**Kick-off: benchtop glue dispenser with UV cure**

Small contract electronics assemblers glue housings, lenses and boards by hand, then carry them to a separate lamp. They want one benchtop three-axis glue dispenser that lays the bead and cures it. They buy through distributors, change jobs several times a day and have no robot technician. We plan 400 machines a year.

**Work**
- Flat parts up to 220 x 80 mm and 25 mm thick, glued on the top face. The operator loads from the front.
- Travel 300 x 300 x 100 mm; 500 mm/s in the plane, 300 mm/s vertically.
- Payload 10 kg on the table, 5 kg on the tool.
- The bead comes back within 0.2 mm, also after the parts that carry glue have been taken off for cleaning and refitted.

**Supplies**
- Glue that cures at 395 nm, in 55 ml Luer syringes, at up to 4 bar.
- Shop air at 5 to 7 bar through 6 mm tube.
- 220 V mains, 500 W at most.

**Place**
- A bench space 650 mm wide, 700 mm deep and 650 mm high, with plugs and cords, wherever the axes stand.
- Under 40 kg, so that two people can lift it.
- Glue drips on the table every day and must not fall on the guides.

**Safety and service**
- The stop button takes power off motors and lamp. The loaded tool must not drop when power fails.
- A technician reaches all power electronics without disturbing the axes.

**Cost**
- Factory cost at most EUR 2,000, for a selling price near EUR 5,500.

**Our shop**
- We are a small machine builder. Our deburring tumbler takes nothing longer than 300 mm, and our circuit-board line makes FR4 only.

## Design

**What the loads ask**

With 10 kg aboard, the table moves about 11.7 kg. The head with 5 kg on the tool moves about 8.9 kg, and the vertical slide about 6.1 kg. At 3 m/s² in the plane, mass alone takes 35 N on the table and 27 N on the head. With friction and rotor I allow 53 and 42 N. Vertically, 6.1 x (9.8 + 2) = 72 N, so I allow 75 N.

**1. One table stroke for gluing and curing**

The table runs fore and aft (Y), the head runs across a fixed bridge (X), and the tool plate runs vertically on the head (Z). The lamp hangs 150 mm behind the nozzle, so the same stroke takes the part to the glue, to the light and back to the operator.

- A lamp on the head would add about 2 kg and its power leads to the moving mass.
- A one-armed bridge would load from the side too. But with the same beam and span, an end load bends a cantilever 16 times as far as a centre load bends a beam that rests freely on both ends.

A 200 mm table with 300 mm of stroke sweeps 500 mm. The base is 498 mm deep, and in front the table runs 13 mm out over the nose.

**2. A frame of profiles, squared by dowels**

A welded shell would need stress relief and large machining. A beam milled from solid would start as a 5.0 kg block and end at about 1.4 kg. At 400 machines a year, extrusion dies pay, so side rails, columns, beam and the axes' covers are 6063 profiles. Machining is left to rail seats, ends, holes and cut-outs. The deck is 10 mm 6061 plate.

Dowels lead from deck to side rails, columns and beam, and so set X square to Y. At each joint one dowel enters a round hole and the other a slot that points at it, so a small error in their spacing does not jam the joint.

**3. Belts and steppers on all three axes**

A 10 mm pitch screw would turn at 3,000 rpm for 500 mm/s, where a stepper has little torque left. A 20-tooth, 3 mm pitch pulley moves 60 mm a turn and needs 500 rpm. Servos would add feedback, but also cost. Z runs at 300 mm/s, where a 20 mm lead would need only 900 rpm, so a screw remains open to it.

| Axis | Needs | Motor gives, still | At speed |
|---|---|---|---|
| Y | 53 N | 1.2 N m / 9.55 mm = 125 N | about 70 N |
| X | 42 N | 125 N | about 70 N |
| Z | 75 N | 1.4 N m / 7.64 mm = 183 N | about 115 N |

All use the same idler, tensioner, belt anchor and home switch. Belt tension is 37 N a strand, or 74 N on the shaft, close to the usual 75 N limit for this motor size.

**4. Guides sized by overhang**

- Y has two 15 mm rails and four blocks, because the work may sit off centre.
- X has one 15 mm rail. The loaded head hangs about 9 N m on it, or 4.5 N m a block; such blocks take some 40 N m. A second rail would add cost and alignment work.
- Z has one 12 mm rail. The 5 kg at the nozzle, 87 mm ahead of the bed, puts 49 x 0.087 / 0.036 = 118 N on each block, against a static rating above 3 kN.

Urethane buffers stop each axis 3 mm past its stroke. The loaded table brings 0.5 x 11.7 x 0.5² = 1.5 J. I estimate under 1.5 kN at the stop, still to be tested.

**5. A tool that stays up**

A spring-applied brake on the Z motor's shaft holds 1.3 N m / 7.64 mm = 170 N against 60 N of weight. A tension spring pulls with 3.5 to 15 N over the stroke, against the bare slide's 11 N.

**6. Drips fall on a lid**

A 100 mm wide cover lies over the Y rails. The saddle reaches out sideways under its lips and up to the table, so there is no opening above the rails. Bellows would use up stroke and catch glue.

**7. A needle that shuts at the nozzle**

Pulsing air on the syringe alone is cheaper, but the air in the barrel keeps pushing after the pulse. Instead, a 16 mm piston lifts a 3 mm needle by 1 mm. At 5 bar it pulls with 97 N against a spring of 43 N shut and 49 N open. Two dowels, 25 mm apart, locate the valve on its mount. With 0.03 mm of play at each, two refits can put the tip, 63 mm below their middle, up to 2 x 0.03 / 25 x 63 = 0.15 mm apart.

**8. A lamp as wide as the nest**

Ninety-six LEDs of 395 nm span 282 mm over a nest 250 mm wide, so one sweep covers its width. They take 8 x 0.3 A x 48 V = 115 W. As we make only FR4, the LED board is 0.8 mm thick with filled vias, on a thermal pad and a finned 6063 sink with two fans. A thermostat cuts out at 70 °C.

**9. Wiring and stop**

The harness climbs the left column into the beam. A drag chain of 44 mm bend radius takes leads and tubes to the head, and slack bows follow Z. The stop button drops a pair of two-pole relays, in series, that feed the motor drivers and the lamp; it also cuts the brake's current. Supplies, drivers and relays sit on the bottom plate.

**Making**

- Profiles: saw, mill seats and ends, drill in jigs, powder-coat with rail seats masked. The heat sink and nose brackets are anodised.
- Saddle, carriage, slider and tool plate: 6061, milled in two set-ups, which asks for features from two opposite faces. The few end threads are drilled in jigs.
- Sheet parts: laser-cut, few bends. Lamp covers, rear panel, bottom plate and the Y axis's side strips are too long to tumble, so their edges are broken on the mill.
- Valve pieces: turned or milled, stainless where glue flows.
- Bought: motors, brake, guides, belts, pulleys, supplies, drivers, fans, chain, regulators, nozzle and needle.

**Assembly**

1. Build the Y drive on the deck; add rails and saddle.
2. Add side rails, feet and nose; then end blocks, cover, table and nest.
3. Bolt on the left column, push the finished X module sideways on to it, so that the beam's dowels enter the column, and add the right column.
4. Close the beam; build up the head and chain.
5. Hang the lamp; fit the valve, air set and pendant.
6. Wire the bottom plate outside the base, raise it in, and add the rear panel.

For service, ten screws free the bottom plate. Its leads have 300 mm of slack.

**Check against the brief**

- Travel 300 x 300 x 100 mm: met, with buffers beyond it.
- Speeds and payloads: to be tested. The motors have the thrust, by the table above, but the Z belt is at its limit with 5 kg.
- Part size: met. The nest takes 250 x 98 mm, with 30 mm from its floor to the lamp.
- Job changes: not met. Four screws free the nest and two dowels place the next, but with 0.1 mm of play at each, 80 mm apart, the end of a 220 mm part can shift by 2 x 0.1 / 80 x 110 = 0.28 mm. The nest's holes must be reamed to 6.03 mm, which makes that 0.08 mm. Teaching by pendant, without a robot technician, is to be tested.
- Bead within 0.2 mm: to be tested. A full motor step is 0.3 mm, so this relies on microstepping.
- Valve refit: not met. The dowels allow up to 0.15 mm; the nozzle comes out for cleaning too, and its 0.15 mm of play in the nut makes that 0.30 mm. Two crossed light beams on the base, to the right of the nest's path, must find the tip after each refit, so that the job can be shifted to suit; their error must be tested, and their fit in the 15 mm between the nest and the end of the nozzle's stroke.
- Glue and air: 55 ml Luer syringe and 6 mm inlet fitted; sealing at 4 and 7 bar to be tested.
- Curing: to be tested. At the rear end of the stroke the front of the nest's pocket is still 10 mm short of the first LED row, so parts should lie against the rear rim.
- Power: met. Three drivers at 3 A and the board at 1.3 A take 247 W at 24 V. With 115 W at 48 V, that makes about 410 W at the inlet, at 88% efficiency.
- Space: met in width, 570 mm with the chain swung out at the right, and in height, 574. The depth is about 636 with the coiled cord; with plugs in the mains, I/O and front sockets it is to be tested.
- Mass: 35.2 kg as modelled, to be weighed with the changes. A UV cover of about 1 m² in 3 mm acrylic adds 3.6 kg, which leaves 1.2 kg for its frame, the Z screw, the tray and any encoders.
- Drips: no opening above the guides; splashes to be tested.
- Stop button: met by two relays in series. One alone could weld shut unseen and leave motors or lamp live. With two, either cuts both, and the board reads a force-guided contact on each and lets neither pull in again while one is welded.
- Power failure: the brake holds a standing tool once it has closed; how far the tool sinks until then must be worked out from the closing time. From full speed the brake can pull 170 N, which leaves one strand of the Z belt loose, so that stop is to be tested. The brake cannot hold the tool if the belt breaks. Z must get a ball screw with the brake on its shaft; lead, motor torque at 300 mm/s and room must be worked out, as the 56 mm brake does not fit in the 40 mm between bed and cover.
- Electronics access: not met. It is from below, and the machine must first be tipped on its right side, with the head tied at the left so that the drag chain stays clear, as its feet are only 20 mm high. The bottom plate must become a tray that draws out to the rear, on leads with 470 mm of slack, as the lamp supply sits at the front. Its room under the Y motor must be worked out: there are 40 mm, and the relay that must pass there is 47 mm tall. The lamp, with its own transistors, comes off to the rear.
- Cost: not costed. Open-loop steppers, shared drive parts, the single X rail and extruded profiles serve it, but all parts, with the changes, must be priced against the EUR 2,000 before release.

Three weak spots stay open. Without encoders, lost steps go unseen until homing, and a slip costs at least four, or 1.2 mm on X and Y. The motors must get encoders, or the board must check each axis at its home switch after every bead, before the cure. At 75 N the slack strand of the Z belt is just loose, so a tooth may jump until the ball screw replaces the belt. And nothing screens the gap between lamp and table, so the operator needs UV glasses. A UV-blocking cover, whose door switch cuts the lamp, must enclose the work and still fit the bench space.

**Stray light and a tool that can fall**

None of the six changes above is in the model that follows yet. All hold up release, first those to lamp and Z drive, which guard people.

design.py (build123d, millimetres) builds the pieces and their assembly, and ends with product, the parts list, where each made piece names the folder of its shop programs. Its other words: bodies: what moves as one, the first standing still; joins: how the copies of a body hold; joints: a tree, each at 0 in the pose drawn; stops: copies that meet at the end of a range; couples: gears, screws, belts and cables; springs: their two ends; cables: drawn only; order: each copy with the way it comes from, and how far; show: about six seconds of the product at work; slings: cloth or cord fast to two bodies; carries: the load of its use; yearly: how many are made in a year; spec: the ratings, loads, sizes and flows of such a product; drives: what moves each axis; tools: tool points with their payload. Part 1 of 4:

FILE: design.py
"""Benchtop three-axis UV glue dispensing and curing robot, 300 x 300 x 100 mm of travel."""

import math

from build123d import *


RIGHT, LEFT, BACK, FRONT, UP, DOWN = (1, 0, 0), (-1, 0, 0), (0, 1, 0), (0, -1, 0), (0, 0, 1), (0, 0, -1)
SIDES = (-1, 1)
CUT = Mode.SUBTRACT

# ISO metric screws
PITCH = {2: 0.4, 3: 0.5, 4: 0.7, 5: 0.8, 6: 1, 8: 1.25}
CLEARANCE = {2: 2.4, 3: 3.4, 4: 4.5, 5: 5.5, 6: 6.6, 8: 9}
COUNTERBORE = {3: 6.5, 4: 8.2, 5: 9.5}
CAP_HEAD = {2: (3.8, 1.5), 3: (5.5, 2.5), 4: (7, 3), 5: (8.5, 4), 6: (10, 5)}  # diameter, key
BUTTON_HEAD = {3: (5.7, 2), 4: (7.6, 2.5), 5: (9.5, 3), 6: (10.5, 4)}
SUNK_HEAD = 2.24  # times the thread's diameter
NUT, LOCK_NUT_H = (7, 3.2), 5  # M4: across flats, height
WASHER, TOOTHED_WASHER, LUG_T = (4.3, 9, 0.8), (4.3, 8, 0.5), 0.8
DOWEL_SEAT = {3: 2.98, 4: 3.98, 6: 5.98}  # reamed for an ISO 2338 dowel's press fit
DOWEL_FIT = {3: 3.03, 4: 4.03, 6: 6.03}  # and for its slip fit
DOWEL_FLOAT = 2  # the slot for the second dowel of a pair is this much longer than wide
DIE_R = 0.5  # corners of extruded sections

# Base; heights count from its underside
FOOT_H, FOOT_D, FOOT_IN, FOOT_YS = 20, 36, 34, (40, 458)
BASE_W, BASE_L, BASE_H = 400, 498, 108
DECK_Z = FOOT_H + BASE_H
DECK_T, PANEL_T = 10, 2
RAIL_W, RAIL_SKIN = 15, 3
RAIL_VOIDS = ((3, 16), (36, 88))
SLOT_ZS, SLOT_MOUTH, SLOT_STRIP_L = (26, 98), 8, 348
SLOT_LIP, SLOT_W, SLOT_DEPTH = 2.5, 14, 11  # 8 mm T-slot for M6 nuts
LEDGE_W, LEDGE_SCREW_IN, TOP_LEDGE_T, LOW_LEDGE_T = 48, 38, 5, 8
LEDGE_X = BASE_W / 2 - LEDGE_SCREW_IN
DECK_SCREW_YS, DECK_DOWEL_YS, BOTTOM_SCREW_YS = (70, 190, 310, 430), (100, 400), (12, 130, 250, 370, 486)
REAR_SCREW_IN, REAR_SCREW_ZS = 20, (6, 93)
HARNESS_D, HARNESS_Z = 24, 62
NOSE_OUTLINE = [(0, 0), (0, BASE_H), (-22, BASE_H), (-67, 72), (-67, 54), (-50, 41), (-50, 0)]
NOSE_WALL, NOSE_BACK, NOSE_OPENING = 2.5, 5, (33, 70)
NOSE_SCREWS = [(-62, 65), (-22, 103), (-7, 84), (-7, 29), (-45, 5)]
BRACKET_LEG, BRACKET_T, BRACKET_ZS, BRACKET_HOLE = 30, 4, (12, 84), 19
BRACKET_NOSE_ZS, BRACKET_RAIL_ZS = (19, 76), (44, 62)
KEYPAD_X, KEYPAD, KEYPAD_CUTOUT = -56, (96, 42), (90, 34)
BUTTON_XS, BUTTON_D, STOP_X, STOP_D = (22, 66, 154), 19, 110, 22
STRIP_Z, SERIAL_X, USB_X, ROCKER_X = 20, -131, 33, 131
ROCKER, ROCKER_CUTOUT = (31, 25), (28, 22)
SERIAL, USB, PARALLEL, INLET = (20.5, 11.4, 25), (15, 8, 26), (42.5, 11.4, 47), (28, 32, 36)  # cut-out and screw pitch: DE-9, USB A, DB-25, IEC C14
SHELLS, SOCKET_PROUD = {SERIAL: (16.3, 7.9), PARALLEL: (38.4, 7.9)}, 6  # D-sub sockets to IEC 60807-3, fitted from behind
JACK_D, JACK_PITCH, JACK_L, JACK_H, JACK_HOLE, PLUG_EAR = 2.85, 0.635, 6.35, 3.8, 3.2, 4  # their jack posts, 4-40 UNC
REAR_Z, REAR_FAN_X, REAR_PENDANT_X, REAR_IO_X, REAR_INLET_X = 56, -72, -130, 60, 122
FAN, FAN_T, FAN_PITCH, FAN_BORE, GUARD_T = 60, 15, 50, 57, 2.5
FAN_HOLE, FAN_SCREW, FAN_SCREW_HOLE = 4.3, (5, 14), 5.2

# Electrics on the bottom plate
MOTION_SUPPLY, MOTION_SUPPLY_HOLES, MOTION_SUPPLY_AT = (115, 215, 30), [(x, y) for x in (-25, 25) for y in (-75, 75)], (88, 345)
LAMP_SUPPLY, LAMP_SUPPLY_HOLES, LAMP_SUPPLY_AT = (97, 159, 30), [(0, -39), (0, 39)], (97, 110)
DRIVER, DRIVER_PITCH, DRIVER_X, DRIVER_YS = (118, 76, 34), 112, -88, (230, 325, 420)
RELAY, RELAY_PITCH, RELAYS = (34, 50, 47), 60, (Pos(0, 230), Pos(96, 213) * Rot(Z=90))  # in series
TERMINALS, TERMINALS_PITCH, TERMINALS_AT = (22, 66, 17), 76, (0, 330)
FLANGE_T, STUD_D, STUD_L = 3, 4, 10
BOARD, BOARD_HOLES, BOARD_AT, BOARD_T, STANDOFF_D, STANDOFF_H = (150, 100), (140, 90), (-60, 100), 1.6, 4.2, 8
BOARD_HOLE, PLUG_ROW = 3.2, 36
PLUGS = {**{name: (x, PLUG_ROW) for name, x in {"pendant": -62, "lamp": -45, "X home": -29, "Z home": -17, "valve": -6, "fan": 4, "Y step": 16, "X step": 31, "Z step": 46, "Y home": 60}.items()},
         **{name: (x, -PLUG_ROW) for name, x in {"serial": -60, "keypad": -46, "usb": -31, "button 1": -18, "button 2": -8, "button 3": 2, "stop": 15, "lamp feed": 30, "relay": 42, "power": 58}.items()},
         "io": (66, 0), "brake": (-67, 26)}
FLOOR_EARTHS = {"rear panel": (75, 470), "supplies": (12, 392), "nose": (110, 16), "deck": (50, 479), "left rail": (-116, 470), "right rail": (116, 470)}  # a stud for each wire
REAR_EARTHS = {"inlet": (95, -25), "bottom plate": (75, -25)}
NOSE_EARTH_AT, DECK_EARTH_AT, RAIL_EARTH_AT, LUG_WIRE = (110, 0, 16), (38, 467), (470, 44), 12
VENT, VENT_PITCH, VENT_COUNT, VENT_AT = (24, 4), 9, 16, (-60, 26)

# Bridge
COLUMN_T, COLUMN_D, COLUMN_H, COLUMN_Y, COLUMN_BOLT_Y = 25, 96, 430, 414, 32
COLUMN_WALL, COLUMN_CHANNEL, COLUMN_VOID_Y, COLUMN_SPACER_D = 4, 42, 37.5, 7
COLUMN_DOWELS, BRIDGE_DOWEL, DOWEL_PRESSED = [(-29, 44), (29, 80)], (4, 16), 7
SPIGOT, SPIGOT_SEAT = (5.24, 3.8), 5.2
COLUMN_RIB_Y, COLUMN_MID_X, COLUMN_FRONT_SCREWS = 24, 14, (418, 77)
COLUMN_COVER_W, COLUMN_COVER_T, COLUMN_COVER_ZS, COLUMN_COVER_SCREW_ZS = 66, 3, (109, 337), (125, 325)
HOLDER_SCREW_ZS, AIR_SCREW_ZS = (217, 293), (157, 127)
AIR_HOLE_D, AIR_HOLE_Y, AIR_HOLE_Z = 17, 12, 86
BEAM_Z, BEAM_H, BEAM_WALL = 405, 94, 4
BEAM_TOP = BEAM_Z + BEAM_H / 2
BEAM_BED_Y, BEAM_DOWEL_W = 396, 7.5
BEAM_FRONT_W, BEAM_SEAM_W, BEAM_REAR_W = 30, -20, -66
BEAM_SCREW_V, BEAM_SCREW_WS, BEAM_BACK_SCREW_WS, BEAM_BOSS_V = 41, (16, -13), (-26, -59), 37.5
BEAM_COVER_H, BEAM_COVER_EDGE, BEAM_COVER_CROWN, BEAM_COVER_FLAT, BEAM_COVER_SCREWS = 68, 40, 44, 40, (436, 28)
CHAIN_H, CHAIN_W, CHAIN_R, CHAIN_PITCH, CHAIN_Y, CHAIN_BEND_X = 16, 38, 44, 20, 433, 138
CHAIN_LOWER, CHAIN_ROUND, CHAIN_UPPER, CHAIN_FLOOR, CHAIN_SCREW_Y = 11, 7, 7, 2, 11  # links in each run
CHAIN_FIXED_X, CHAIN_MOVING_X = (CHAIN_BEND_X - (links - 0.5) * CHAIN_PITCH for links in (CHAIN_LOWER, CHAIN_UPPER))
CHAIN_SIDE, CHAIN_PEG = 3.5, 4
CHAIN_HOLE_X, CHAIN_HOLE_Y, CHAIN_HOLE_D = -112, 438.5, 21

# The belt drive of all three axes: u runs along the stroke, v across it, w up from the bed
BED_T, OVERTRAVEL = 7, 3
MOTOR, MOTOR_L, MOTOR_FLANGE, MOTOR_PITCH, MOTOR_PILOT = 56.4, 56, 5, 47.14, 38.1  # NEMA 23
PILOT_BORE = 38.2
SHAFT_D, SHAFT_FLAT = 8, 3.5
BELT_PITCH, BELT_T, BELT_TOOTH, PULLEY_DS, FLANGE_RISE = 3, 1.3, 1.1, {16: 14.6, 20: 18.4}, 1.8  # HTD 3M; the pulleys by their teeth
BELT_WS, WHEEL_WS, HUB_D, HUB_W, SET_SCREW_W = (3, 18), (1.5, 19.5), 18, -5, -1.8
BELT_V = PULLEY_DS[20] / 2  # from the idler's middle to the root of the belt's teeth
IDLER_D, IDLER_FLANGE = 2 * (BELT_V - BELT_TOOTH), 21
BEARING_BORE, BEARING_D, BEARING_SEAT, BEARING_T, BEARING_RING, BEARING_WS = 6, 13, 12.99, 5, 8.2, (2.5, 13.5)  # 686
PIN_D, PIN_BORE, PIN_COLLAR, PIN_SHOULDER, PIN_TOP, TENSION = 5.98, 4.2, 12, 8, 18.55, 5
IDLER_NUT_US, IDLER_NUT_W, IDLER_NUT_T, TONGUE_US = (-6, 13), 12, 8, (7, 13)
JACK_EAR_U, JACK_SCREW_L, JACK_DOWEL = 4, 16, (12, 10)
ROOF_W = 21.5  # underside of each carriage over the belt
ANCHOR_L, ANCHOR_VS, ANCHOR_LOW, ANCHOR_SCREWS = 24, (-4, 13), 2.5, [(-8, 0), (8, 0)]
ANCHOR_CHANNEL, CLAMP_T, CLAMP_SEAT, CLAMP_SCREWS = (4, BELT_V + BELT_T), 4, 1.2, [(side * BELT_PITCH, sum(BELT_WS) / 2) for side in SIDES]
BUFFER_D, BUFFER_CORE, BUFFER_WS = 16, 10, (4, 20)
STUD_BUFFER_D, BUFFER_BASE, BUFFER_STUD_L = 12, 2, 6
FLAG_L, FLAG_FOOT, FLAG_H, FLAG_T, FLAG_SCREWS = 14, 9, 15.5, 1, [(-3.5, 5.2), (3.5, 5.2)]
SENSOR_FOOT, SENSOR_SCREWS, SENSOR_SOCKET, LEAD_HOLE = 2.5, [(7.5, -4), (7.5, 4)], 5, 10
SHOULDER = (3, 2)  # beside the rail: width, height
MGN15 = dict(rail=(15, 10), pitch=40, seat=5.5, block=(42, 32), gap=4, top=16, holes=(20, 25), thread=4)
MGN12 = dict(rail=(12, 8), pitch=25, seat=3.5, block=(34.7, 27), gap=3, top=13, holes=(15, 20), thread=3.5)

# Each axis: its stroke and where it stands, then the places of what its cover hides
HEAD_X, Z_BED_Y, Z_MID, Y_MID = -11, 342, 400, 237
Y_AXIS = dict(name="Y", on="frame", moves="table", stroke=300, pose=-121, carriage=100,
              plane=Plane((0, Y_MID, DECK_Z - DECK_T + BED_T), BACK, UP),
              guide=MGN15, rail=404, rails=(-30, 30), blocks=25, block_screw=8, belt=0, pulley=200, teeth=20, shaft=25, idler=-205, plug=180,
              anchor=Pos(0, 0), flag=Pos(-20, 0), sensor=Pos(-176, 0) * Rot(Z=180))
X_AXIS = dict(name="X", on="frame", moves="head", stroke=300, pose=HEAD_X, carriage=88,
              plane=Plane((0, BEAM_BED_Y, BEAM_Z), RIGHT, FRONT),
              guide=MGN15, rail=396, rails=(19,), blocks=22.5, block_screw=12, belt=-8.5, pulley=171, teeth=20, shaft=25, idler=-187.5, plug=180,
              anchor=Pos(-8.5, -8.5) * Rot(Z=180), flag=Pos(0, -29) * Rot(Z=180), sensor=Pos(-156, -29))
Z_AXIS = dict(name="Z", on="head", moves="tool", stroke=100, pose=0, carriage=78,
              plane=Plane((HEAD_X, Z_BED_Y, Z_MID), UP, FRONT),
              guide=MGN12, rail=180, rails=(19,), blocks=18, block_screw=12, belt=-8.5, pulley=123, teeth=16, shaft=32, idler=-96, plug=90,
              anchor=Pos(0, -6.6) * Rot(Z=180), flag=Pos(30, -29) * Rot(Z=180), sensor=Pos(86, -29) * Rot(Z=180), buffers=(100, 23))
AXES = (Y_AXIS, X_AXIS, Z_AXIS)

# Y module and table, in the Y axis's u, v, w
DECK_W = DECK_T - BED_T
CHANNEL = (440, 75)
Y_COVER_L, Y_COVER_W, Y_COVER_WS, COVER_WALL, BOSS = 480, 100, (21.5, 31), 2, 7
Y_COVER_SCREW = ((Y_COVER_W - BOSS) / 2, Y_COVER_WS[1] - BOSS / 2)
Y_CAP_T, Y_CAP_SCREW, Y_STRIP_T, Y_STRIP_H, Y_STRIP_SCREW_IN = 1.5, (38, 12), 3, 12, 16
END_BLOCK, END_BLOCK_SCREW_V, END_STOP_W, END_STOP_H = (20, Y_COVER_W - 2 * Y_STRIP_T, 18), 31, 52, 25
Y_BUFFER_L, Y_BUFFER_AT = 15, (20, 22)
TUNNEL, SADDLE_BACK, SADDLE_TOP, SADDLE_WING = 26.6, 76, 28, 20.5
SADDLE_CHEEK_VS, SADDLE_CHEEK_WS, SADDLE_HOLE_W = (52, 62), (6, 33), 28
TABLE, TABLE_SCREWS, TABLE_GRID, TABLE_DOWELS = (200, 136, 8), (66, 114), (66, 50), [(-24, -58), (-24, 58)]
FIXTURE, FIXTURE_U, FIXTURE_FLOOR, FIXTURE_RIM, FIXTURE_POST = (120, 270, 18), 39, 10, 10, 18
FIXTURE_NOTCH, FIXTURE_RELIEF = (35, 74), (12, 26)
FIXTURE_SCREWS = [(u, v) for u in (-39, 36) for v in (-52, 52)]
FIXTURE_DOWELS = [(-5, -40), (-5, 40)]

# X carriage, in the X axis's u, v, w
CARRIAGE_FACE, CARRIAGE_WING_VS, CARRIAGE_LUG, CARRIAGE_NOTCH_R = 29, (35, 42), 10, 3
X_BUFFER_L, X_BUFFER_AT = 12, (-26, 22.5)
X_BUFFER_U = (BASE_W - X_AXIS["stroke"]) / 2 - OVERTRAVEL - X_BUFFER_L - BUFFER_BASE
CARRIAGE_NOSE = BEAM_BED_Y - Z_BED_Y - BED_T
HEAD_SCREWS, HEAD_DOWELS = (72, 77), [(-2, -38.5), (-2, 38.5)]

# Z module, in the Z axis's u, v, w
Z_HOUSING_US, Z_HOUSING_W, Z_HOUSING_FRONT, Z_HOUSING_WALL, Z_GROOVE_W = (-114, 155), 98, 32, 2.5, 20
Z_COVER_W, Z_COVER_FRONT, Z_PLATE_T = 71, 42, 5
Z_HOUSING_SCREWS = [(side * 42, -BED_T / 2) for side in SIDES]
Z_COVER_SCREWS = [(side * 28, Z_COVER_FRONT - BOSS / 2) for side in SIDES]
HOOD_W, HOOD_REAR, HOOD_H, HOOD_WALL, HOOD_GROOVE_WS = 88, -67, 79, 3, (-28, -50)
HOOD_SCREWS = [(side * (HOOD_W - BOSS) / 2, w) for side in SIDES for w in (-BED_T - BOSS / 2, HOOD_REAR + BOSS / 2)]
HOOD_HOLE, HOOD_HOLE_D = (119, 27.5), AIR_HOLE_D
CHAIN_BRACKET, CHAIN_BRACKET_T, CHAIN_BRACKET_SCREWS = (30, 45, 24), 3, [(-8, -16), (8, -16)]
SLIDER_FACE, SLIDER_WING_L, SLIDER_WING_VS, SLIDER_NOSE = 28, 56, (36.5, 45.5), 46
TOOL_PLATE, TOOL_SCREWS, TOOL_ROWS = (182, 96, 8), (32, 82), 4
BRAKE_D, BRAKE_WS, BRAKE_DISC_WS, BRAKE_SCREW_R, BRAKE_SCREW_W = 56, (20, 34), (21.5, 25), 25, 31
BRAKE_SCREWS = [(BRAKE_SCREW_R * math.cos(k * math.tau / 3), BRAKE_SCREW_R * math.sin(k * math.tau / 3)) for k in range(3)]
BRAKE_LEAD = (Z_AXIS["pulley"], 26.5)
SPRING_D, SPRING_WIRE, SPRING_V, SPRING_W, SPRING_TOP_U, SPRING_LOW_U, POST_NECK = 12, 1, 39.5, ROOF_W / 2, 141, -32, 3
SPRING_L = SPRING_TOP_U - SPRING_LOW_U - Z_AXIS["pose"] - POST_NECK

# Valve, from the needle's axis at its body's underside
VALVE_AT = (HEAD_X, 255, 254)
VALVE_W, VALVE_YS, VALVE_H = 22, (-11, 21), 48
VALVE_SCREWS, MOUNT_T, MOUNT_SCREW_ZS = [(-8, 6), (8, 6)], 12, (6, 26)
VALVE_DOWELS, VALVE_DOWEL_OUT = [(-7.5, 33), (7.5, 13)], 4
CAP_THREAD, STEM_THREAD, FINE, THREAD_L, STEM_THREAD_L = 18, 10, 1, 8, 14
CYLINDER_D, CYLINDER_Z, AIR_ROOM_D, AIR_ROOM_Z = 16, 27, 13, 22
PORT_Y, PORT_D, WORK_PORT_X, WORK_PORT_Z, SOLENOID_SCREW_X, SOLENOID_H = 16, 2.5, 4.2, 24.5, 8.5, 21
PORT_XS, EXHAUST_D, EXHAUST_Z, GASKET, GASKET_SEAT = (-WORK_PORT_X, 0, WORK_PORT_X), 2.2, 39, (13, 5, 1), 0.8  # exhaust, supply, work
PISTON_ZS, PISTON_GUIDE_D, PISTON_TOP, PISTON_GROOVE, PISTON_SOCKET, PLAY = (28, 34), 7, 52, (13.5, 2), 8, 0.06
NEEDLE_D, NEEDLE_HOLE, NEEDLE_LIFT = 3, 3.2, 1
VALVE_SPRING_D, VALVE_SPRING_WIRE, CAP_BORE, CAP_ROOF = 11, 1.4, 12, 61
CAP_ZS, LOCK_RING_T, KNOB_D, KNOB_ZS, STROKE_THREAD, STROKE_PITCH = (41, 55, 68), 5, 20, (69, 75), 6, 0.5
STROKE_LOCK_Z = (CAP_ROOF + CAP_ZS[2]) / 2
STEM_HEX, STEM_TOP, STEM_END, STEM_NECK, STEM_BORE, STEM_GROOVE_W, RELIEF = 18, 15.9, -27, 8.4, 4.5, 6, 1.6
RAMP, SEAL_LEAD = math.tan(math.radians(20)), 0.5  # an O-ring's lead-in: its slope on the stem and in the cylinder, its depth in a gland
TIP_THREAD, TIP_PITCH, TIP_NECK, TIP_THREAD_ZS, TIP_GLAND = 9, 0.75, 8, (-27.8, -21.5), (6.5, 0.75)
SEAL_BORE, SEAL_ROOM, SLEEVE_L, STEM_SEAL_D, BALL_D, BALL_SEAT = 5.5, 2, 5, 10.8, 3, (2.9, 3.2)
FEED_XS, FEED_W, FEED_ZS, FEED_BORE, FEED_SEAL_D = (-9, 52), 16, (-19, -7), 5, 12.5
FEED_Z, FEED_PLUG_THREAD, LUER_THREAD, VENT_D = sum(FEED_ZS) / 2, 6.5, 6, 1.5
GLAND_D, GLAND_ZS, FEED_FLOAT = FEED_SEAL_D - 0.2, (FEED_ZS[0] + SEAL_LEAD, FEED_ZS[1] - SEAL_LEAD), 0.3
NOZZLE_NUT_D, NOZZLE_NUT_END, NOZZLE_NUT_MOUTH, NOZZLE_ZS, NOZZLE_TIP, ORIFICE = 14, -31, 2, (-29, STEM_END), -40, 0.6
SHADE_XS, SHADE_T = (-11, 33), 11
SYRINGE_X, SYRINGE_D, SYRINGE_BORE, SYRINGE_TOP, LUER_H, LUER_D = 41, 25, 22.5, 148, 10, 4
SYRINGE_EARS = (34, 2)  # across, thick
CLIP_Z, CLIP_T, CLIP_ARM, CLIP_RING = 38, 8, 6, 31

# Lamp, from the middle of its underside
LAMP, LAMP_AT, LAMP_T = (330, 65, 110), (0, 404.5, 206), 1.5
LAMP_SCREWS = [(x, z) for x in (-142.5, -47.5, 47.5, 142.5) for z in (7, 36)]
LAMP_FAN, LAMP_PORT, LAMP_PORT_D = (0.9, 35), (-8, 86), 8
LAMP_HANGERS, LAMP_HANGER_Z, LAMP_ADJUST = (-120, -40, 40, 120), 86, 20
SINK_L, SINK_H, SINK_WALL, SINK_BASE_ZS, SINK_FINS, SINK_FIN_TS, SINK_FIN_PITCH = 296, 65, 5, (12, 18), 7, (1.9, 1.2), 6.7
SINK_W = LAMP[1] - 2 * LAMP_T
WINDOW_LEDGE, WINDOW_T = (4, 2), 2
LED_BOARD, LED_BOARD_T, PAD_T = (292, 50), 0.8, 0.5
LED_STRINGS, LED_STRING, LED_PITCH, LED_ROWS = 8, 12, 6, (-16, -4)
LED_CELL = LED_PITCH * LED_STRING / len(LED_ROWS)
LED_CELL_XS = [(k - (LED_STRINGS - 1) / 2) * LED_CELL for k in range(LED_STRINGS)]
LED_LEAD, LED_LEAD_D, BAFFLE_HOLE = (-139, 2.5 * SINK_FIN_PITCH), 4.7, 5
LED_SCREWS = [(x, sum(LED_ROWS) / 2) for x in LED_CELL_XS] + [(x + LED_CELL / 2, LED_LEAD[1]) for x in LED_CELL_XS[::2]]
BAR, BAR_WALL = (25, 40), 4
BAR_Z = LAMP_AT[2] + LAMP_HANGER_Z
TIE, TIE_T, TIE_SCREWS = (46, 54), 3, (2 * COLUMN_MID_X, 20)
GROMMET_HOLE = 12

# Pendant and air set, on the left column
HOLDER, HOLDER_Z, HOLDER_T, HOLDER_LIP, HOLDER_CORD_D = (28, 96, 96), 224, 1.5, 12, 12
PENDANT_OUT, PENDANT_T, PENDANT_GRIP, PENDANT_HEAD, PENDANT_NECK_ZS, PENDANT_H = 15.1, 22, 86, 140, (112, 130), 220
HANK_XS, HANK_YS, HANK_TURNS = (-200, 35), (510, 560), 2  # spare cord, with which the pendant reaches the operator in front
AIR_SHELF_Z, AIR_BRACKET_YS, AIR_BRACKET = 126, (-15, 59), (61, 60)
REGULATOR_X, REGULATOR_YS, REGULATOR_NECK = -46, (0, 44), 20


# ---------------------------------------------------------------- features

def about(size, middle=0):
    """The two ends of a size that lies about its middle."""
    return middle - size / 2, middle + size / 2


def corners(pitches, middle=(0, 0)):
    """The four points of a rectangular hole pattern."""
    return [(x, y) for x in about(pitches[0], middle[0]) for y in about(pitches[1], middle[1])]


def at_x(x, points):
    return [(x, y, z) for y, z in points]


def at_y(y, points):
    return [(x, y, z) for x, z in points]


def at_z(z, points):
    return [(x, y, z) for x, y in points]


def spot(place, *point):
    """Where a point of a placed piece lies."""
    return tuple(round(v, 4) for v in (place * Pos(*point)).position)


def under(place, points):
    """The hole pattern of a placed piece, on the face that carries it."""
    return [spot(place, *p)[:2] for p in points]


def toward(point, way):
    return Location(Plane(point, z_dir=way))


def against(way):
    return tuple(-v for v in way)


def patch(xs, ys, mode=Mode.ADD, radius=0):
    """A rectangle of a sketch, between two x and two y."""
    with Locations((sum(xs) / 2, sum(ys) / 2)):
        size = abs(xs[1] - xs[0]), abs(ys[1] - ys[0])
        RectangleRounded(*size, radius, mode=mode) if radius else Rectangle(*size, mode=mode)


def block(xs, ys, zs, mode=Mode.ADD, radius=0):
    """A pad or pocket, its upright corners rounded."""
    with BuildSketch(Plane.XY.offset(zs[0])) as outline:
        patch(xs, ys, radius=radius)
    extrude(outline.sketch, zs[1] - zs[0], mode=mode)


def rod(points, way, d, length, mode=Mode.ADD):
    with Locations(*[toward(p, way) for p in points]):
        Cylinder(d / 2, length, align=(Align.CENTER, Align.CENTER, Align.MIN), mode=mode)


def disc(d, zs, mode=Mode.ADD):
    rod([(0, 0, min(zs))], UP, d, abs(zs[1] - zs[0]), mode)


def hexagon(flats, zs, mode=Mode.ADD):
    with BuildSketch(Plane.XY.offset(zs[0])) as outline:
        RegularPolygon(flats / 2, 6, major_radius=False)
    extrude(outline.sketch, zs[1] - zs[0], mode=mode)


def turned(profile, mode=Mode.ADD):
    """A closed profile of (diameter, z), revolved about z."""
    with BuildSketch(Plane.XZ) as half:
        Polygon(*[(d / 2, z) for d, z in profile], align=None)
    revolve(half.sketch, Axis.Z, mode=mode)


def drill(points, way, d, depth):
    rod(points, way, d, depth, CUT)


def clear(points, way, size, depth):
    drill(points, way, CLEARANCE[size], depth)


def tap_through(points, way, size, depth):
    drill(points, way, size, depth)


def tap_blind(points, way, size, depth, pitch=None):
    pitch = pitch or PITCH[size]
    drill(points, way, size, depth)
    drill(points, way, size - pitch, depth + 2 * pitch)


def ream_blind(points, way, d, depth):
    drill(points, way, d, depth)
    drill(points, way, round(d - 0.2, 1), depth + 1)


def hole_and_slot(hole, slot, way, size, depth):
    """For a pair of dowels: the reamed hole locates, and the slot, which points at it, only clocks"""
    ream_blind([hole], way, DOWEL_FIT[size], depth)
    with BuildSketch(Plane(slot, Vector(hole) - Vector(slot), way)) as outline:
        SlotCenterToCenter(DOWEL_FLOAT, DOWEL_FIT[size])
    extrude(outline.sketch, depth, mode=CUT)


def seal_bore(d, mouth, floor):
    """An O-ring's bore about z, with a 30 degree lead-in."""
    lead = math.copysign(SEAL_LEAD, floor - mouth)
    turned([(0, mouth), (d + 2 * SEAL_LEAD * math.tan(math.pi / 6), mouth), (d, mouth + lead), (d, floor), (0, floor)], CUT)


def counterbore(points, way, size, depth, sunk):
    with Locations(*[toward(p, against(way)) for p in points]):
        CounterBoreHole(CLEARANCE[size] / 2, COUNTERBORE[size] / 2, sunk, depth)


def countersink(points, way, size, depth):
    with Locations(*[toward(p, against(way)) for p in points]):
        CounterSinkHole(CLEARANCE[size] / 2, SUNK_HEAD * size / 2, depth, 90)


def ease(section):
    """Rounds the sharp corners of a section, as its extrusion die does."""
    def sharp(corner):
        ways = [e.tangent_at(end) for e in section.edges() for end in (0, 1) if (e @ end - Vector(corner)).length < 1e-5]
        return len(ways) == 2 and abs(ways[0].dot(ways[1])) < 0.95
    fillet([v for v in section.vertices() if sharp(v)], DIE_R)


def folded(plane, path, t):
    """The section of sheet that is folded along a path, its outside; the metal lies to the left, the inside radius is t."""
    points = [Vector(p) for p in path]
    normals = [Vector(a.Y - b.Y, b.X - a.X).normalized() for a, b in zip(points, points[1:])]
    inside = [p + n * t for p, n in zip(points, [normals[0], *(a + b for a, b in zip(normals, normals[1:])), normals[-1]])]
    with BuildSketch(plane) as section:
        Polygon(*points, *reversed(inside), align=None)
        for bends, radius in ((inside[1:-1], t), (points[1:-1], 2 * t)):
            fillet([v for v in section.vertices() if Vector(v) in bends], radius)
    return section.sketch


# ---------------------------------------------------------------- what the three axes share

def rail_holes(axis):
    pitch = axis["guide"]["pitch"]
    count = int(axis["rail"] // pitch)
    return [(k - (count - 1) / 2) * pitch for k in range(count)]


def block_places(axis):
    return [(side * axis["blocks"], v) for v in axis["rails"] for side in SIDES]


def block_screws(axis):
    return [p for middle in block_places(axis) for p in corners(axis["guide"]["holes"], middle)]


def block_screw_seat(axis):
    return axis["guide"]["top"] + axis["block_screw"] - axis["guide"]["thread"] + 0.5


def motor_screws(axis):
    return corners((MOTOR_PITCH, MOTOR_PITCH), (axis["pulley"], axis["belt"]))


def idler_place(axis):
    """The idler stands so that the belt's anchored run is parallel to the rail."""
    return Pos(axis["idler"], axis["anchor"].position.Y)


def buffer_places(axis):
    return [(side * axis["buffers"][0], axis["buffers"][1]) for side in SIDES]


def bed_features(axis):
    """Motor pilot (NEMA 23), tension slot, and the holes for jack dowel, rails, Z's buffers, home switch and its plug"""
    drill([(axis["pulley"], axis["belt"], 0)], DOWN, PILOT_BORE, BED_T)
    with BuildSketch() as slot:
        with Locations(spot(idler_place(axis), TONGUE_US[1] / 2, 0)):
            SlotCenterToCenter(TENSION + TONGUE_US[1], CLEARANCE[4])
    extrude(slot.sketch, -BED_T, mode=CUT)
    drill([spot(idler_place(axis), *JACK_DOWEL)], DOWN, DOWEL_SEAT[6], BED_T)
    tap_through(at_z(-BED_T, motor_screws(axis)), UP, 4, DECK_T)
    if axis is Z_AXIS:
        tap_through(at_z(0, buffer_places(axis)), DOWN, 6, BED_T)
    tap_through(at_z(0, [(u, v) for u in rail_holes(axis) for v in axis["rails"]] + under(axis["sensor"], SENSOR_SCREWS)), DOWN, 3, BED_T)
    drill([spot(axis["sensor"], 0, 0)], DOWN, LEAD_HOLE, BED_T)


def rail_seat(axis):
    return about(axis["guide"]["rail"][0], axis["rails"][0])


def rail_shoulder(axis):
    """The rib of an extruded bed that lines up its rail; rib and seat are milled in one pass, and stay bare"""
    edge = rail_seat(axis)[1]
    block(about(axis["rail"]), (edge, edge + SHOULDER[0]), (0, SHOULDER[1]))


def carriage_features(axis, face):
    """Holes for the guide blocks (MGN), the belt anchor and the flag"""
    counterbore(at_z(face, block_screws(axis)), DOWN, 3, face - axis["guide"]["top"], face - block_screw_seat(axis))
    countersink(at_z(face, under(axis["anchor"], ANCHOR_SCREWS)), DOWN, 4, face - ROOF_W)
    tap_blind(at_z(ROOF_W, under(axis["flag"], FLAG_SCREWS)), UP, 3, 4.2)


def make_belt_anchor():
    """Straddles the endless belt; two set screws press the toothed clamp plate into eight of its teeth"""
    with BuildPart() as anchor:
        block(about(ANCHOR_L), ANCHOR_VS, (ANCHOR_LOW, ROOF_W))
        block(about(ANCHOR_L), ANCHOR_CHANNEL, (ANCHOR_LOW, BELT_WS[1]), CUT)
        tap_blind(at_z(ROOF_W, ANCHOR_SCREWS), DOWN, 4, 11)
        tap_through(at_y(ANCHOR_VS[0], CLAMP_SCREWS), BACK, 3, ANCHOR_CHANNEL[0] - ANCHOR_VS[0])
    return anchor.part


def make_idler():
    """Flanged roller on two 686 bearings; the tips of the belt's teeth ride on it"""
    low, high = WHEEL_WS
    with BuildPart() as idler:
        disc(IDLER_D, WHEEL_WS)
        disc(IDLER_FLANGE, (low, low + 1))
        disc(IDLER_FLANGE, (high - 1, high))
        disc(BEARING_D - 2, WHEEL_WS, CUT)
        for mouth, seat, inward in ((low, BEARING_WS[0] + BEARING_T, 1), (high, BEARING_WS[1], -1)):
            turned([(0, mouth), (BEARING_SEAT + 0.8, mouth), (BEARING_SEAT, mouth + 0.4 * inward), (BEARING_SEAT, seat), (0, seat)], CUT)
    return idler.part


def make_idler_spacer():
    """Between the bearings' inner rings"""
    return make_ring(BEARING_BORE + 0.1, PIN_SHOULDER, BEARING_WS[1] - BEARING_WS[0] - BEARING_T)


def make_idler_pin():
    """Jacked along the bed's slot until the belt has 37 N (74 N on the motor's shaft), then screwed down"""
    with BuildPart() as pin:
        disc(PIN_D, (0, PIN_TOP))
        chamfer(pin.edges().sort_by(Axis.Z)[-1], 0.3)
        disc(PIN_COLLAR, (0, 1))
        disc(PIN_SHOULDER, (1, BEARING_WS[0]))
        disc(PIN_BORE, (0, PIN_TOP), CUT)
    return pin.part


def make_idler_nut():
    """Behind the bed: its tongue runs in the slot, and the jack screw in its ear pushes on a dowel"""
    with BuildPart() as nut:
        with BuildSketch() as outline:
            patch(IDLER_NUT_US, about(IDLER_NUT_W))
            patch((IDLER_NUT_US[0], JACK_EAR_U), about(IDLER_NUT_T, JACK_DOWEL[1]))
            fillet(outline.vertices().sort_by_distance((JACK_EAR_U, IDLER_NUT_W / 2))[0], 3.2)
        extrude(amount=-IDLER_NUT_T)
        block(TONGUE_US, about(CLEARANCE[4] - 0.3), (0, 2), radius=1)
        tap_through([(0, 0, 0)], DOWN, 4, IDLER_NUT_T)
        tap_through([(IDLER_NUT_US[0], JACK_DOWEL[1], -IDLER_NUT_T / 2)], RIGHT, 4, JACK_EAR_U - IDLER_NUT_US[0] + 1)
    return nut.part


def make_home_flag():
    """Its blade breaks the home switch's beam"""
    with BuildPart() as flag:
        extrude(folded(Plane.YZ, [(FLAG_FOOT, 0), (-FLAG_T / 2, 0), (-FLAG_T / 2, -FLAG_H)], FLAG_T), FLAG_L / 2, both=True)
        clear(at_z(0, FLAG_SCREWS), DOWN, 3, FLAG_T)
    return flag.part


# ---------------------------------------------------------------- base

SLOPE_TOP, SLOPE_LOW = (Vector(0, *p) for p in NOSE_OUTLINE[2:4])
SLOPE = Plane((SLOPE_TOP + SLOPE_LOW) / 2, RIGHT, Vector(RIGHT).cross(SLOPE_TOP - SLOPE_LOW))
STRIP = Plane((0, NOSE_OUTLINE[-1][0], STRIP_Z), RIGHT, FRONT)


def socket_screws(socket, x):
    return [(end, 0) for end in about(socket[2], x)]


def d_shape(width, height, radius=2.5):
    """The outline of a D-sub shell, its sides leaning 10 degrees."""
    with BuildSketch(mode=Mode.PRIVATE) as shape:
        Trapezoid(width - 2 * radius, height - 2 * radius, 80, rotation=180)
        offset(amount=radius)
    return shape.sketch


def socket_cutout(socket, x):
    """A D-sub's screw holes open into its cut-out."""
    with Locations((x, 0)):
        if socket in SHELLS:
            add(d_shape(*socket[:2]))
            SlotCenterToCenter(socket[2], JACK_HOLE)
        else:
            RectangleRounded(*socket[:2], 2)
            with Locations(*socket_screws(socket, 0)):
                Circle(CLEARANCE[3] / 2)


def fan_cutout(middle):
    with Locations(middle):
        Circle(FAN_BORE / 2)
        with GridLocations(FAN_PITCH, FAN_PITCH, 2, 2):
            Circle(FAN_SCREW_HOLE / 2)


def end_block_screws():
    return corners((Y_COVER_L - END_BLOCK[0], 2 * END_BLOCK_SCREW_V))


def make_deck():
    """The top of the base, and the bed of the Y axis: the channel's walls line up the rails."""
    with BuildPart() as deck:
        block((-Y_MID, BASE_L - Y_MID), about(BASE_W - 2 * RAIL_W - 1), (-BED_T, DECK_W))
        block(about(CHANNEL[0]), about(CHANNEL[1]), (0, DECK_W), CUT, radius=6)
        bed_features(Y_AXIS)
        tap_through(at_z(DECK_W, end_block_screws() + [(DECK_EARTH_AT[1] - Y_MID, -DECK_EARTH_AT[0])]), DOWN, 4, DECK_T)
        tap_blind([(y - Y_MID, side * LEDGE_X, -BED_T) for y in DECK_SCREW_YS for side in SIDES], UP, 5, 6.5)
        ream_blind([(y - Y_MID, side * LEDGE_X, -BED_T) for y in DECK_DOWEL_YS for side in SIDES], UP, DOWEL_SEAT[6], 6.5)
    return deck.part


def make_right_rail():
    ledge_top = BASE_H - DECK_T
    with BuildPart() as rail:
        with BuildSketch(Plane.XZ) as section:
            patch((-RAIL_W, 0), (0, BASE_H))
            fillet(section.vertices().group_by(Axis.X)[-1], 2)
            patch((-LEDGE_W, -RAIL_W), (ledge_top - TOP_LEDGE_T, ledge_top))
            patch((-LEDGE_W, -RAIL_W), (PANEL_T, PANEL_T + LOW_LEDGE_T))
            patch(about(10, -REAR_SCREW_IN), about(10, REAR_SCREW_ZS[1]))
            for zs in RAIL_VOIDS:
                patch((-SLOT_DEPTH, -RAIL_SKIN), zs, CUT)
            for z in SLOT_ZS:
                patch((-SLOT_LIP, 0), about(SLOT_MOUTH, z), CUT)
                patch((-SLOT_DEPTH, -SLOT_LIP), about(SLOT_W, z), CUT)
            ease(section)
        extrude(amount=-BASE_L)
        clear([(-LEDGE_SCREW_IN, y, ledge_top) for y in DECK_SCREW_YS], DOWN, 5, TOP_LEDGE_T)
        drill([(-LEDGE_SCREW_IN, y, PANEL_T) for y in DECK_SCREW_YS], UP, 11, LOW_LEDGE_T)  # for the driver
        tap_through([(-LEDGE_SCREW_IN, y, PANEL_T) for y in BOTTOM_SCREW_YS], UP, 4, LOW_LEDGE_T)
        tap_through([(-FOOT_IN, y, PANEL_T) for y in FOOT_YS], UP, 8, LOW_LEDGE_T)
        tap_through(at_x(-RAIL_W, [(BRACKET_HOLE, z) for z in BRACKET_RAIL_ZS] + [RAIL_EARTH_AT]), RIGHT, 4, RAIL_W - SLOT_DEPTH)
        hole_and_slot(*[(-LEDGE_SCREW_IN, y, ledge_top) for y in reversed(DECK_DOWEL_YS)], DOWN, 6, TOP_LEDGE_T)
        hole_and_slot(*[(0, COLUMN_Y + y, z) for y, z in COLUMN_DOWELS], LEFT, 4, RAIL_SKIN)
        tap_blind([(-REAR_SCREW_IN, BASE_L, z) for z in REAR_SCREW_ZS], FRONT, 4, 10)
    return rail.part


def make_left_rail():
    with BuildPart() as rail:
        mirror(make_right_rail(), Plane.YZ)
        drill([(0, COLUMN_Y, HARNESS_Z)], RIGHT, HARNESS_D, RAIL_W)
    return rail.part


def nose_outline():
    with BuildSketch() as outline:
        Polygon(*NOSE_OUTLINE, align=None)
        fillet([v for v in outline.vertices() if v.X < 0], 4)
    return outline.sketch


def make_nose():
    with BuildPart() as nose:
        with BuildSketch(Plane.YZ) as section:
            add(nose_outline())
            offset(amount=-NOSE_WALL, mode=CUT)
            patch((-NOSE_BACK, 0), (0, BASE_H))
            with Locations(*NOSE_SCREWS):
                Circle(BOSS / 2 + 0.3)
            patch((-NOSE_BACK, 0), NOSE_OPENING, CUT)
        extrude(amount=BASE_W / 2, both=True)
        with BuildSketch(SLOPE):
            patch(about(KEYPAD_CUTOUT[0], KEYPAD_X), about(KEYPAD_CUTOUT[1]), radius=2)
            with Locations(*[(x, 0) for x in BUTTON_XS]):
                Circle(BUTTON_D / 2 + 0.1)
            with Locations((STOP_X, 0)):
                Circle(STOP_D / 2 + 0.15)  # IEC 60947-5-1, 22.3 mm
        extrude(amount=-NOSE_WALL, mode=CUT)
        with BuildSketch(STRIP):
            patch(about(ROCKER_CUTOUT[0], ROCKER_X), about(ROCKER_CUTOUT[1]), radius=2)
            socket_cutout(SERIAL, SERIAL_X)
            socket_cutout(USB, USB_X)
        extrude(amount=-NOSE_WALL, mode=CUT)
        for side in SIDES:
            tap_blind(at_x(side * BASE_W / 2, NOSE_SCREWS), (-side, 0, 0), 3, 8)
            tap_through([(side * (BASE_W / 2 - RAIL_W - BRACKET_HOLE), 0, z) for z in BRACKET_NOSE_ZS], FRONT, 4, NOSE_BACK)
        tap_through([NOSE_EARTH_AT], FRONT, 4, NOSE_BACK)
    return nose.part


def make_nose_cap():
    with BuildPart() as cap:
        extrude(nose_outline(), PANEL_T, UP)
        clear(at_z(0, NOSE_SCREWS), UP, 3, PANEL_T)
    return cap.part


def make_nose_bracket():
    """Angle between nose and side rail; both legs are drilled alike, so that it suits either side"""
    with BuildPart() as bracket:
        block((0, BRACKET_LEG), (0, BRACKET_T), BRACKET_ZS)
        block((0, BRACKET_T), (0, BRACKET_LEG), BRACKET_ZS)
        holes = [(BRACKET_HOLE, z) for z in BRACKET_NOSE_ZS + BRACKET_RAIL_ZS]
        clear(at_y(0, holes), BACK, 4, BRACKET_T)
        clear(at_x(0, holes), RIGHT, 4, BRACKET_T)
    return bracket.part


def ledge_points(ys):
    return [(side * LEDGE_X, y) for side in SIDES for y in ys]


def foot_points():
    return [(side * (BASE_W / 2 - FOOT_IN), y) for side in SIDES for y in FOOT_YS]


def flange_studs():
    """The studs of the drivers, the relays and the terminal strip."""
    return ([(x, y) for y in DRIVER_YS for x in about(DRIVER_PITCH, DRIVER_X)]
            + [p for place in RELAYS for p in under(place, [(0, y) for y in about(RELAY_PITCH)])]
            + [(TERMINALS_AT[0], y) for y in about(TERMINALS_PITCH, TERMINALS_AT[1])])


def board_screws(middle=(0, 0)):
    return corners(BOARD_HOLES, middle) + [(middle[0], y) for y in about(BOARD_HOLES[1], middle[1])]


def make_bottom_plate():
    """Carries all the electrics, and lets the cooling air in; it comes off past the feet"""
    with BuildPart() as plate:
        with BuildSketch():
            patch(about(BASE_W - 2 * RAIL_W - 2), (0.5, BASE_L - 0.5), radius=3)
            with Locations(VENT_AT), GridLocations(VENT_PITCH, 0, VENT_COUNT, 1):
                SlotOverall(*VENT, rotation=90, mode=CUT)
            with Locations(*[(side * BASE_W / 2, y) for side in SIDES for y in FOOT_YS]):
                SlotCenterToCenter(2 * FOOT_IN, FOOT_D + 2, mode=CUT)
        extrude(amount=PANEL_T)
        clear(at_z(0, ledge_points(BOTTOM_SCREW_YS) + under(Pos(MOTION_SUPPLY_AT), MOTION_SUPPLY_HOLES)), UP, 4, PANEL_T)
        clear(at_z(0, under(Pos(LAMP_SUPPLY_AT), LAMP_SUPPLY_HOLES)), UP, 3, PANEL_T)
        drill(at_z(0, [*flange_studs(), *FLOOR_EARTHS.values()]), UP, STUD_D, PANEL_T)  # self-clinching M4 studs
        drill(at_z(0, board_screws(BOARD_AT)), UP, STANDOFF_D, PANEL_T)  # self-clinching M3 standoffs
    return plate.part


def rear_screws():
    return [(side * (BASE_W / 2 - REAR_SCREW_IN), z - REAR_Z) for side in SIDES for z in REAR_SCREW_ZS]


def make_rear_panel():
    """Mains inlet, I/O and pendant sockets, fan"""
    with BuildPart() as panel:
        block(about(BASE_W), (-REAR_Z, BASE_H - REAR_Z), (-PANEL_T, 0), radius=2)
        with BuildSketch():
            fan_cutout((REAR_FAN_X, 0))
            for socket, x in ((SERIAL, REAR_PENDANT_X), (PARALLEL, REAR_IO_X), (INLET, REAR_INLET_X)):
                socket_cutout(socket, x)
        extrude(amount=-PANEL_T, mode=CUT)
        clear(at_z(0, rear_screws()), DOWN, 4, PANEL_T)
        drill(at_z(0, REAR_EARTHS.values()), DOWN, STUD_D, PANEL_T)  # self-clinching M4 studs, on bare spots
    return panel.part


def make_motion_board():
    """Processor, step outputs, 8 inputs, 8 outputs, valve and lamp control"""
    with BuildPart() as board:
        block(about(BOARD[0]), about(BOARD[1]), (0, BOARD_T))
        drill(at_z(0, board_screws()), UP, BOARD_HOLE, BOARD_T)
    return board.part


# ---------------------------------------------------------------- Y axis

def make_saddle():
    """Reaches out under the cover's lips and up to the table."""
    us = about(Y_AXIS["carriage"])
    with BuildPart() as saddle:
        block(us, about(2 * SADDLE_CHEEK_VS[0]), (MGN15["top"], SADDLE_WING))
        block(us, about(SADDLE_BACK), (SADDLE_WING, SADDLE_TOP))
        for side in SIDES:
            block(us, [side * v for v in SADDLE_CHEEK_VS], SADDLE_CHEEK_WS)
        block(us, about(TUNNEL), (MGN15["top"], ROOF_W), CUT)
        carriage_features(Y_AXIS, SADDLE_TOP)
        tap_blind(at_z(SADDLE_CHEEK_WS[1], corners(TABLE_SCREWS)), DOWN, 4, 10)
        ream_blind(at_z(SADDLE_CHEEK_WS[1], TABLE_DOWELS), DOWN, DOWEL_SEAT[3], 6)
        tap_blind(at_x(us[0], both_sides((sum(SADDLE_CHEEK_VS) / 2, SADDLE_HOLE_W))), RIGHT, 3, 6)
    return saddle.part


def make_table():
    length, width, t = TABLE
    with BuildPart() as table:
        block(about(length), about(width), (0, t), radius=3)
        countersink(at_z(t, corners(TABLE_SCREWS)), DOWN, 4, t)
        drill(at_z(t, TABLE_DOWELS), DOWN, DOWEL_FIT[3], t)
        tap_through([(row * TABLE_GRID[0], v, t) for row in (-1, 0, 1) for v in about(TABLE_GRID[1])], DOWN, 5, t)
        tap_through(at_z(t, under(Pos(FIXTURE_U, 0), FIXTURE_SCREWS)), DOWN, 4, t)
        drill(at_z(t, under(Pos(FIXTURE_U, 0), FIXTURE_DOWELS)), DOWN, DOWEL_SEAT[6], t)  # for ISO 2338 dowels
    return table.part


def make_fixture():
    """A nest for the work: rims on three sides, posts at the front corners, a finger notch behind."""
    (front, rear), (right, left), top = about(FIXTURE[0]), about(FIXTURE[1]), FIXTURE[2]
    with BuildPart() as fixture:
        block((front, rear), (right, left), (0, top), radius=5)
        block((front + FIXTURE_RELIEF[0], rear - FIXTURE_RIM), (right + FIXTURE_RIM, left - FIXTURE_RIM), (FIXTURE_FLOOR, top), CUT, radius=5.5)
        block((front, 0), (right + FIXTURE_POST, left - FIXTURE_POST), (FIXTURE_FLOOR, top), CUT)
        block([front + u for u in FIXTURE_RELIEF], (right, left), (FIXTURE_FLOOR + 3, top), CUT)
        block(about(2 * FIXTURE_NOTCH[0], rear), about(FIXTURE_NOTCH[1]), (0, top), CUT, radius=9)
        counterbore(at_z(FIXTURE_FLOOR, FIXTURE_SCREWS), DOWN, 4, FIXTURE_FLOOR, 5)
        drill(at_z(0, FIXTURE_DOWELS), UP, 6.1, 6)
    return fixture.part


def both_sides(point):
    return [(side * point[0], point[1]) for side in SIDES]


def make_y_cover():
    low, top = Y_COVER_WS
    with BuildPart() as cover:
        with BuildSketch(Plane.YZ) as section:
            patch(about(Y_COVER_W), Y_COVER_WS)
            fillet(section.vertices().group_by(Axis.Y)[-1], 1.5)
            patch(about(Y_COVER_W - 2 * COVER_WALL), (low, top - COVER_WALL), CUT)
            for side in SIDES:
                patch((side * (Y_COVER_W / 2 - BOSS), side * (Y_COVER_W / 2 - COVER_WALL)), (top - BOSS + 0.5, top - COVER_WALL))
            ease(section)
        extrude(amount=Y_COVER_L / 2, both=True)
        for side in SIDES:
            tap_blind(at_x(side * Y_COVER_L / 2, both_sides(Y_COVER_SCREW)), (-side, 0, 0), 3, 8)
    return cover.part

def make_y_end_block():
    """Holds the cap and the side strips to the deck, and carries a buffer on its raised middle; x = 0 is its outer face"""
    length, width, height = END_BLOCK
    with BuildPart() as end:
        block((-length, 0), about(width), (DECK_W, DECK_W + height))
        block((-length, 0), about(END_STOP_W), (DECK_W + height, DECK_W + END_STOP_H))
        tap_blind([(-length, *Y_BUFFER_AT)], RIGHT, 4, BUFFER_STUD_L + 1)
        clear(at_z(DECK_W, [(-length / 2, side * END_BLOCK_SCREW_V) for side in SIDES]), UP, 4, height)
        tap_blind(at_x(0, both_sides(Y_CAP_SCREW)), LEFT, 4, 8)
        for side in SIDES:
            tap_blind([(-Y_STRIP_SCREW_IN, side * width / 2, DECK_W + Y_STRIP_H / 2)], (0, -side, 0), 3, 7)
    return end.part


def make_y_cap():
    with BuildPart() as cap:
        block(about(Y_COVER_W), (DECK_W + 0.3, Y_COVER_WS[1]), (0, Y_CAP_T), radius=1.5)
        clear(at_z(0, both_sides(Y_CAP_SCREW)), UP, 4, Y_CAP_T)
        clear(at_z(0, both_sides(Y_COVER_SCREW)), UP, 3, Y_CAP_T)
    return cap.part


def y_strip_screws():
    return both_sides((Y_COVER_L / 2 - Y_STRIP_SCREW_IN, 0))


def make_y_strip():
    with BuildPart() as strip:
        block(about(Y_COVER_L), about(Y_STRIP_H), (0, Y_STRIP_T))
        countersink(at_z(Y_STRIP_T, y_strip_screws()), DOWN, 3, Y_STRIP_T)
    return strip.part


# ---------------------------------------------------------------- bridge and X axis

def column_bolts():
    return [(side * COLUMN_BOLT_Y, z) for side in SIDES for z in SLOT_ZS]


def beam_screws():
    """The screws of the beam and its back, in the column's y and z."""
    return [(BEAM_BED_Y - w - COLUMN_Y, BEAM_Z - FOOT_H + side * BEAM_SCREW_V) for w in BEAM_SCREW_WS + BEAM_BACK_SCREW_WS for side in SIDES]


def spacer_places():
    """The beam screws that cross the cable channel."""
    return [(y, z) for y, z in beam_screws() if abs(y) < COLUMN_CHANNEL / 2]


def column_cover_screws():
    return [(side * COLUMN_RIB_Y, z) for side in SIDES for z in COLUMN_COVER_SCREW_ZS]


def column_cap_screws():
    return [(COLUMN_MID_X, side * COLUMN_RIB_Y) for side in SIDES]


def make_right_column():
    """Two ribs take the bolts; the cable channel between them opens toward the table."""
    inner = COLUMN_T - COLUMN_WALL
    with BuildPart() as column:
        with BuildSketch() as section:
            patch((0, COLUMN_T), about(COLUMN_D))
            fillet(section.vertices().group_by(Axis.X)[-1], 2)
            patch((0, inner), about(COLUMN_CHANNEL), CUT)
            patch((0, COLUMN_COVER_T), about(COLUMN_COVER_W), CUT)
            for side in SIDES:
                patch((COLUMN_COVER_T + COLUMN_WALL, inner), (side * COLUMN_VOID_Y, side * (COLUMN_D / 2 - COLUMN_WALL)), CUT)
            ease(section)
        extrude(amount=COLUMN_H)
        clear(at_x(0, column_bolts()), RIGHT, 6, COLUMN_T)
        clear(at_x(0, beam_screws()), RIGHT, 4, COLUMN_T)
        drill(at_x(inner, spacer_places()), RIGHT, SPIGOT_SEAT, COLUMN_WALL)
        ream_blind(at_x(COLUMN_COVER_T, COLUMN_DOWELS), RIGHT, DOWEL_SEAT[4], DOWEL_PRESSED + 1)
        low, high = [(COLUMN_COVER_T, BEAM_BED_Y - BEAM_DOWEL_W - COLUMN_Y, z) for z in about(2 * BEAM_SCREW_V, BEAM_Z - FOOT_H)]
        hole_and_slot(high, low, RIGHT, 4, DOWEL_PRESSED)
        tap_through([(COLUMN_T, 0, z) for z in (*HOLDER_SCREW_ZS, AIR_SCREW_ZS[0])], LEFT, 4, COLUMN_WALL)
        for across, apart in (BEAM_COVER_SCREWS, COLUMN_FRONT_SCREWS):
            tap_through([((across - BASE_W) / 2, -COLUMN_D / 2, z) for z in about(apart, BEAM_Z - FOOT_H)], BACK, 3, COLUMN_WALL)
        tap_through([(COLUMN_MID_X, COLUMN_D / 2, z) for z in about(TIE_SCREWS[1], BAR_Z - FOOT_H)], FRONT, 4, COLUMN_WALL)
        tap_blind(at_x(COLUMN_COVER_T, column_cover_screws()), RIGHT, 3, 7)
        tap_blind(at_z(COLUMN_H, column_cap_screws()), DOWN, 3, 8)
    return column.part


def make_left_column():
    with BuildPart() as column:
        mirror(make_right_column(), Plane.YZ)
        tap_through([(-COLUMN_T, 0, AIR_SCREW_ZS[1])], RIGHT, 4, COLUMN_WALL)
        drill([(-COLUMN_T, AIR_HOLE_Y, AIR_HOLE_Z)], RIGHT, AIR_HOLE_D, COLUMN_WALL)
    return column.part


def spacer_outline():
    """From the spigot's end; z = 0 is the end that meets the beam."""
    (d, length), shoulder = SPIGOT, COLUMN_T - COLUMN_WALL
    return [(d - 0.4, shoulder + length), (d, shoulder + length - 0.5), (d, shoulder), (COLUMN_SPACER_D, shoulder), (COLUMN_SPACER_D, 0)]


def make_column_spacer():
    """Carries a beam screw's force across the cable channel; its spigot is pressed into the column's wall"""
    outline = spacer_outline()
    with BuildPart() as spacer:
        turned([(PIN_BORE, outline[0][1]), *outline, (PIN_BORE, 0)])
    return spacer.part


LAMP_LEAD_Z = LAMP_AT[2] + LAMP_PORT[1] - FOOT_H


def make_column_cover():
    with BuildPart() as cover:
        block(about(COLUMN_COVER_W - 2), COLUMN_COVER_ZS, (0, COLUMN_COVER_T), radius=1)
        countersink(at_z(COLUMN_COVER_T, column_cover_screws()), DOWN, 3, COLUMN_COVER_T)
        drill([(0, LAMP_LEAD_Z, 0)], UP, GROMMET_HOLE, COLUMN_COVER_T)
    return cover.part


def make_column_cap():
    with BuildPart() as cap:
        block((0.2, COLUMN_T), about(COLUMN_D), (0, PANEL_T), radius=2)
        clear(at_z(0, column_cap_screws()), UP, 3, PANEL_T)
    return cap.part


def beam_flanges(ws, screw_ws):
    """Top and bottom wall of the beam or its back, with bosses for the end screws."""
    for side in SIDES:
        patch((side * (BEAM_H / 2 - BEAM_WALL), side * BEAM_H / 2), ws)
        for w in screw_ws:
            patch((side * BEAM_BOSS_V, side * BEAM_H / 2), about(8 if w > 0 else 12, w))


def beam_end_threads(screw_ws):
    for side in SIDES:
        tap_blind(at_x(side * BASE_W / 2, [p for w in screw_ws for p in both_sides((BEAM_SCREW_V, w))]), (-side, 0, 0), 4, 12)


def make_beam():
    """An H section: its web is the bed of the X axis; its milled ends are dowelled to the columns."""
    with BuildPart() as beam:
        with BuildSketch(Plane.YZ) as section:
            patch(about(BEAM_H), (-BED_T, 0))
            beam_flanges((BEAM_SEAM_W + 0.5, BEAM_FRONT_W), BEAM_SCREW_WS)
            for side in SIDES:
                patch((side * BEAM_BOSS_V, side * BEAM_H / 2), (BEAM_SEAM_W + 0.5, BEAM_SCREW_WS[0]))
            ease(section)
        extrude(amount=BASE_W / 2, both=True)
        rail_shoulder(X_AXIS)
        bed_features(X_AXIS)
        beam_end_threads(BEAM_SCREW_WS)
        for side in SIDES:
            drill(at_x(side * BASE_W / 2, both_sides((BEAM_SCREW_V, BEAM_DOWEL_W))), (-side, 0, 0), DOWEL_SEAT[4], DOWEL_PRESSED + 1)
    return beam.part
